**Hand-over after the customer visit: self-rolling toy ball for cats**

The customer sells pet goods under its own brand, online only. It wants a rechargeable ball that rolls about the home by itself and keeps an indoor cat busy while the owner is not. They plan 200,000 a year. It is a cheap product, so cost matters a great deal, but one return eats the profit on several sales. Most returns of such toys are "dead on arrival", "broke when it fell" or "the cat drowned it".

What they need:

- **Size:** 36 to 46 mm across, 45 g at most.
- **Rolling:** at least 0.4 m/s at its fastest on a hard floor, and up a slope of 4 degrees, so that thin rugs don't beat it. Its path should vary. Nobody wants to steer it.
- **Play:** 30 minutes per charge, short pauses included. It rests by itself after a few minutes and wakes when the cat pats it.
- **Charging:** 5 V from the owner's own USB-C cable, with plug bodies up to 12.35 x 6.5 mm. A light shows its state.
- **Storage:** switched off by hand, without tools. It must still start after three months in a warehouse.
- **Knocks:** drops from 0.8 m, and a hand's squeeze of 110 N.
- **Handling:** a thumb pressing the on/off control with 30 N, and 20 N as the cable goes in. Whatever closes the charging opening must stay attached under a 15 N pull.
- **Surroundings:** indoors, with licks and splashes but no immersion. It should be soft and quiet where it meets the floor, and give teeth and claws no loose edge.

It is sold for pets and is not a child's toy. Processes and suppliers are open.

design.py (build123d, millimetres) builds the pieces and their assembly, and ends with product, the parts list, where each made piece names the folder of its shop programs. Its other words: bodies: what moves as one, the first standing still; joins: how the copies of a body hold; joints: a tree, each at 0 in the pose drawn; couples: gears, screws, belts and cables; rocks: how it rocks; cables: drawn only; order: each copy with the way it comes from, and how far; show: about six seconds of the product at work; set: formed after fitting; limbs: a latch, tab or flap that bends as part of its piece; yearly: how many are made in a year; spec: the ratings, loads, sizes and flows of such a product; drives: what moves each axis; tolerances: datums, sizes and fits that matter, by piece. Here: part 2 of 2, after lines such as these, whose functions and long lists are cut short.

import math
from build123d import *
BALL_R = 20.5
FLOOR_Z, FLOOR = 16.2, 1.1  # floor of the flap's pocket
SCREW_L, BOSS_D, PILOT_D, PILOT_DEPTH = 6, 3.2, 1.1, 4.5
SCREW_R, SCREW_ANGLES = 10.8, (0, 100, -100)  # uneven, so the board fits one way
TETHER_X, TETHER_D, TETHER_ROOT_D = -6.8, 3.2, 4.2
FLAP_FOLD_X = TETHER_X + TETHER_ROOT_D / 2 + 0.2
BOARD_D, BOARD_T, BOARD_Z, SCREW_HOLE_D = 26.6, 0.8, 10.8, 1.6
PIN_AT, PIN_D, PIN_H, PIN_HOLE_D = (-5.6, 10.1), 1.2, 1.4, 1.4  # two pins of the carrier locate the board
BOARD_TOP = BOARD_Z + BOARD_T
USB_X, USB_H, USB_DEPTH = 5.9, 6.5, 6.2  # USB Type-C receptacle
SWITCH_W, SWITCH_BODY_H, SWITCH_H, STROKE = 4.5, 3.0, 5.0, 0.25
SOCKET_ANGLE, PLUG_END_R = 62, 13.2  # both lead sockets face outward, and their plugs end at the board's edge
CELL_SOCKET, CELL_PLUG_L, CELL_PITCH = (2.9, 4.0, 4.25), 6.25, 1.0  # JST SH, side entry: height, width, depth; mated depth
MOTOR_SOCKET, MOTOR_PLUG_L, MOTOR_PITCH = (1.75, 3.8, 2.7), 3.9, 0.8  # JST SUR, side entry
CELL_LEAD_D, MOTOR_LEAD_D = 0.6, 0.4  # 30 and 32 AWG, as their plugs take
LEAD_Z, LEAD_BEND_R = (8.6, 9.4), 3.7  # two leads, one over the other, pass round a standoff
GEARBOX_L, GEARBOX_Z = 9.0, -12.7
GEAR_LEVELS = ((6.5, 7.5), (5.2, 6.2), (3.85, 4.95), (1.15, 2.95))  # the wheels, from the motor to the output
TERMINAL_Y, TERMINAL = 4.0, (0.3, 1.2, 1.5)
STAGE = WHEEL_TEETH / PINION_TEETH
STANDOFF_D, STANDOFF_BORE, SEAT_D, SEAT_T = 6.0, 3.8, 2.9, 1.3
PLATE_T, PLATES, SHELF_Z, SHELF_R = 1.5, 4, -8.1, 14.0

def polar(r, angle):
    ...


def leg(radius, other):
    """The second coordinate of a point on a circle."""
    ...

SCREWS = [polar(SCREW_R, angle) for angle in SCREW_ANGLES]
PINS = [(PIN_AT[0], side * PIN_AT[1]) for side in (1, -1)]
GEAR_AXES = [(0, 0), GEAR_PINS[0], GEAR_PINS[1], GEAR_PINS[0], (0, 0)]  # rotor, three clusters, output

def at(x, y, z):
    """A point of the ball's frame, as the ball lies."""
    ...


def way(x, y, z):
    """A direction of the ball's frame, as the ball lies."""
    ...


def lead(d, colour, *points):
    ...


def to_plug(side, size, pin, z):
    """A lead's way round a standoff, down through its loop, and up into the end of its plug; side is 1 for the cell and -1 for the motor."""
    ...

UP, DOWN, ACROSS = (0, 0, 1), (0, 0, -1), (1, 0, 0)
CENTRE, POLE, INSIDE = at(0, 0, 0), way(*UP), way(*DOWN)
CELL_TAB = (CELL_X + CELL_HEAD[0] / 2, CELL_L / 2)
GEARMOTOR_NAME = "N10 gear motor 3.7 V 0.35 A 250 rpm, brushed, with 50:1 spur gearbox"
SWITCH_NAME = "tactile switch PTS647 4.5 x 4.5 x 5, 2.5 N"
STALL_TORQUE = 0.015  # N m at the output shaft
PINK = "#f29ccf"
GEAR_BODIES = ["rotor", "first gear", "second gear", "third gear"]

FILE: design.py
GEAR_COPIES = ["Motor rotor-1", "First gear-1", "Second gear-1", "Third gear-1", "Output shaft-1"]
GEAR_JOINTS = ["motor", "first gear", "second gear", "third gear", "drive"]
PLATE_COPIES = [f"Weight plate-{k + 1}" for k in range(PLATES)]
SCREW_COPIES = [f"Screw-{k + 1}" for k in range(len(SCREWS))]

product = {
    "name": "Self-rolling pet toy ball",
    "yearly": 200000,
    "pieces": {
        # The button half is of translucent ABS, so that the LEDs light its ring
        "Button half": {"folder": "button_half", "material": "ABS", "finish": "#e6e7ec plastic"},
        "Far half": {"folder": "far_half", "material": "ABS", "finish": "#e6e7ec plastic"},
        "Button skin": {"folder": "button_skin", "material": "silicone", "finish": f"{PINK} rubber"},
        "Tread skin": {"folder": "tread_skin", "material": "silicone", "finish": f"{PINK} rubber"},
        "Flap": {"folder": "flap", "material": "silicone", "finish": f"{PINK} rubber"},
        "Carrier": {"folder": "carrier", "material": "ABS", "finish": "light grey plastic"},
        "Weight arm": {"folder": "weight_arm", "material": "acetal (POM)", "finish": "white plastic", "set": True},
        "Weight plate": {"folder": "weight_plate", "material": "steel DC01", "finish": "zinc steel"},
        "Board": {"folder": "board", "material": "FR4", "finish": "green plastic"},
        # Closed-cell foam tape with adhesive on both faces
        "Cell pad": {"folder": "cell_pad", "material": "foam", "finish": "black rubber"},
        "Screw": {"bought": f"TAPPING 1.4x{SCREW_L}"},
        "Cell": {"bought": "lithium polymer cell 501015, 3.7 V 0.05 Ah, 10C, with protection circuit", "material": "aluminium", "finish": "aluminium", "grams": 1.5},
        "USB-C socket": {"bought": "USB-C receptacle GT-USB-7051, upright, 5 V", "material": "stainless steel", "finish": "stainless steel", "grams": 0.6},
        "Switch body": {"bought": SWITCH_NAME, "material": "PA6", "finish": "black plastic", "grams": 0.15},
        "Switch stem": {"bought": SWITCH_NAME, "material": "PA6", "finish": "black plastic", "grams": 0.03},
        "Cell socket": {"bought": "JST SH header SM02B-SRSS-TB, 1 A", "material": "PA6", "finish": "#efe6d0 plastic", "grams": 0.06},
        "Cell plug": {"bought": "JST SH plug SHR-02V-S-B, 1 A", "material": "PA6", "finish": "white plastic", "grams": 0.04},
        "Motor socket": {"bought": "JST SUR header SM02B-SURS-TF, 0.5 A", "material": "PA6", "finish": "#efe6d0 plastic", "grams": 0.03},
        "Motor plug": {"bought": "JST SUR plug 02SUR-32S, 0.5 A", "material": "PA6", "finish": "white plastic", "grams": 0.02},
        "Motor can": {"bought": GEARMOTOR_NAME, "material": "steel", "finish": "zinc steel", "grams": 4.2},
        "Motor rotor": {"bought": GEARMOTOR_NAME, "material": "steel", "finish": "copper", "grams": 1.2},
        "Gearbox frame": {"bought": GEARMOTOR_NAME, "material": "brass", "finish": "brass", "grams": 1.7},
        "First gear": {"bought": GEARMOTOR_NAME, "material": "brass", "finish": "brass", "grams": 0.15},
        "Second gear": {"bought": GEARMOTOR_NAME, "material": "steel", "finish": "steel", "grams": 0.15},
        "Third gear": {"bought": GEARMOTOR_NAME, "material": "steel", "finish": "steel", "grams": 0.18},
        "Output shaft": {"bought": GEARMOTOR_NAME, "material": "steel", "finish": "steel", "grams": 0.53},
    },
    "bodies": {
        "shell": ["Button half-1"],
        "weight": ["Output shaft-1", "Weight arm-1", *PLATE_COPIES],
        **{body: [copy] for body, copy in zip(GEAR_BODIES, GEAR_COPIES)},
        "button": ["Switch stem-1"],
    },
    "joins": [
        # The tongue is cemented in its seat; the ball is not opened again, and its cell is not changed
        ["Far half-1", "Button half-1", "glue"],
        # Each skin's bead lies behind a shoulder. The button half is primed and coated with silicone adhesive from rim to ring,
        # so that every edge of the skins is bonded down, and the seam is bonded shut
        ["Button skin-1", "Button half-1", "glue"],
        ["Tread skin-1", "Button half-1", "glue"],
        ["Tread skin-1", "Button skin-1", "glue"],
        ["Button skin-1", "Button half-1", "snap"],
        ["Tread skin-1", "Button half-1", "snap"],
        # The tether's head stays in the floor; lips, seal and bung hold the flap shut against splashes, but the ball is not for immersion
        ["Flap-1", "Button half-1", "snap"],
        ["Motor can-1", "Carrier-1", "snap"],
        ["Cell pad-1", "Carrier-1", "glue"],
        ["Cell pad-1", "Cell-1", "glue"],
        *[[part, "Board-1", "solder"] for part in ("USB-C socket-1", "Switch body-1", "Cell socket-1", "Motor socket-1")],
        ["Cell plug-1", "Cell socket-1", "press"],
        ["Motor plug-1", "Motor socket-1", "press"],
        # The jaws on the flat carry the motor's stall torque, and the cup's floor keeps the hub on the shaft
        ["Weight arm-1", "Output shaft-1", "press"],
        ["Weight arm-1", PLATE_COPIES[-1], "stake"],
    ],
    "joints": [
        {"name": "drive", "type": "hinge", "on": "shell", "moves": "weight", "at": CENTRE, "axis": POLE},
        *[{"name": name, "type": "hinge", "on": "shell", "moves": body, "at": at(*axis, GEARBOX_Z + sum(z) / 2), "axis": POLE} for name, body, axis, z in zip(GEAR_JOINTS, GEAR_BODIES, GEAR_AXES, (GEAR_LEVELS[0], *GEAR_LEVELS))],
        {"name": "button", "type": "slide", "on": "shell", "moves": "button", "at": at(0, 0, BOARD_TOP + SWITCH_BODY_H), "axis": INSIDE, "range": [0, STROKE]},
    ],
    "couples": [{"follows": GEAR_JOINTS[k], "drive": GEAR_JOINTS[k + 1], "ratio": -STAGE, "between": GEAR_COPIES[k : k + 2]} for k in (3, 2, 1, 0)],
    # The H-bridge brings the speed up over 2 s; switched straight on, the weight would go over the top and spin. A bump can do the same,
    # so each run lasts 3 s at most: the bridge then brakes, waits 1 s while the weight falls back, and ramps up again, by turns either way
    "drives": [{"joint": "drive", "by": ["Motor can-1", "Motor rotor-1"], "rated": 0.004, "peak": STALL_TORQUE, "speed": 1500}],
    # The flap bends all along its length
    "limbs": [{"name": "flap", "of": "Flap-1", "box": [[FLAP_FOLD_X, -10, FLOOR_Z - FLOOR / 2], [10, 10, 21]], "at": at(FLAP_FOLD_X, 0, leg(BALL_R, FLAP_FOLD_X)), "axis": way(0, -1, 0), "range": [0, 120]}],
    # It rolls without end, about its polar axis, which comes nearly level at speed
    "rocks": {"axis": [0, -1, 0], "centre": CENTRE, "range": [-360, 360]},
    # VBUS: 5 V, 60 mA from the USB-C socket, with a surge diode across it, to the charger, which gives the cell 50 mA up to 4.2 V.
    # VBAT: 3.0 to 4.2 V from the protected cell, by its red and black leads and the 1 A plug; 90 mA mean, 0.37 A with the motor stalled.
    # Motor: from the 1.8 A H-bridge on VBAT, by the 0.5 A plug and its red and blue leads. It has no brake and no encoder.
    # Button, vibration switch, thermistor and LEDs sit on the board, on pins of the controller. With the button held for 1 s the controller
    # puts the H-bridge to sleep and cuts the feeds of thermistor and vibration switch, which leaves about 4 uA.
    # It stops motor and charge when the cell is too hot. No lead crosses the drive joint.
    "cables": [
        lead(CELL_LEAD_D, "red", ((*CELL_TAB, LEAD_Z[1]), ACROSS), *to_plug(1, CELL_SOCKET, CELL_PITCH / 2, LEAD_Z[1])),
        lead(CELL_LEAD_D, "black", ((*CELL_TAB, LEAD_Z[0]), ACROSS), *to_plug(1, CELL_SOCKET, -CELL_PITCH / 2, LEAD_Z[0])),
        lead(MOTOR_LEAD_D, "red", ((-TERMINAL[0] / 2, -TERMINAL_Y, LEAD_Z[0]), (-1, 0, 0)), ((-1.9, -TERMINAL_Y, LEAD_Z[0]), (-1, 0, 0)), ((-3.4, -5.5, LEAD_Z[0]), (0, -1, 0)),
             *to_plug(-1, MOTOR_SOCKET, -MOTOR_PITCH / 2, LEAD_Z[0])),
        lead(MOTOR_LEAD_D, "blue", ((-TERMINAL[0] / 2, TERMINAL_Y, LEAD_Z[1]), (-1, 0, 0)), ((-3.8, 0, LEAD_Z[1]), (0, -1, 0)), ((-3.8, -5, LEAD_Z[1]), (0, -1, 0)),
             *to_plug(-1, MOTOR_SOCKET, MOTOR_PITCH / 2, LEAD_Z[1])),
    ],
    "order": [
        {"put": ["Carrier-1"]},
        {"put": ["Motor can-1", "Gearbox frame-1", *GEAR_COPIES], "from": INSIDE, "travel": 20},
        {"put": ["Cell pad-1"], "from": way(-1, 0, 0), "travel": 12},
        {"put": ["Cell-1"], "from": way(-1, 0, 0), "travel": 12},
        {"group": "board", "steps": [
            {"put": ["Board-1"]},
            {"put": ["Switch body-1", "Switch stem-1"], "from": POLE, "travel": 10},
            {"put": ["USB-C socket-1"], "from": POLE, "travel": 10},
            {"put": ["Cell socket-1", "Motor socket-1"], "from": INSIDE, "travel": 10},
        ]},
        # The leads are laid round the standoffs, and the board is set on its pins over them
        {"put": ["@board"], "from": POLE, "travel": 12},
        # Both plugs are pushed in at the board's open edge, before the shell goes on
        {"put": ["Motor plug-1"], "from": way(*polar(1, -SOCKET_ANGLE), 0), "travel": 3},
        {"put": ["Cell plug-1"], "from": way(*polar(1, SOCKET_ANGLE), 0), "travel": 3.5},
        # The wetted tail goes through the floor, draws the tether's head after it, and is snipped off
        {"group": "cap", "steps": [{"put": ["Button half-1"]}, {"put": ["Flap-1"], "from": POLE, "travel": 16}]},
        {"put": ["@cap"], "from": POLE, "travel": 25},
        {"put": SCREW_COPIES, "from": INSIDE, "travel": 35},
        {"group": "weight", "steps": [{"put": ["Weight arm-1"]}, *[{"put": [copy], "from": POLE, "travel": 10} for copy in PLATE_COPIES]]},
        {"put": ["@weight"], "from": INSIDE, "travel": 20},
        {"put": ["Far half-1"], "from": INSIDE, "travel": 22},
        # Both skins are stretched over the shell on a spreader
        {"put": ["Button skin-1"], "from": POLE, "travel": 20},
        {"put": ["Tread skin-1"], "from": INSIDE, "travel": 28},
    ],
    "show": [
        {"move": {"flap": 110}, "seconds": 0.8},
        {"move": {"flap": 0}, "seconds": 0.6},
        {"move": {"button": STROKE}, "seconds": 0.3},
        {"move": {"button": 0}, "light": True, "seconds": 0.3},
        {"move": {"drive": -360, "rock": 360}, "seconds": 2},
        {"move": {"drive": 0, "rock": 0}, "seconds": 2},
    ],
    # The carrier is gauged from what locates it: the standoffs' ends and the board's two pins
    "tolerances": {"Carrier": {"datums": [[SCREW_R + STANDOFF_BORE / 2, 0, BOARD_Z], *[[x + PIN_D / 2, y, BOARD_Z + PIN_H / 2] for x, y in PINS]]}},
    "spec": {
        "size": [2 * BALL_R] * 3, "grams": 40.5, "volts": 3.7, "watts": 0.33, "run_hours": 0.5, "drop_mm": 800,
        # A hand's squeeze, a thumb on the button, the USB plug going in, a pull on the tether, and the motor at stall
        "loads": [
            {"on": "Button skin-1", "newtons": 110, "way": [0, 0, -1], "at": [0, 0, 2 * BALL_R]},
            {"joint": "button", "newtons": 30},
            {"on": "USB-C socket-1", "newtons": 20, "way": INSIDE, "at": at(USB_X, 0, BOARD_TOP + USB_H)},
            {"on": "Flap-1", "newtons": 15, "way": POLE, "at": at(TETHER_X, 0, leg(BALL_R, TETHER_X))},
            {"joint": "drive", "newton_metres": STALL_TORQUE},
        ],
    },
}
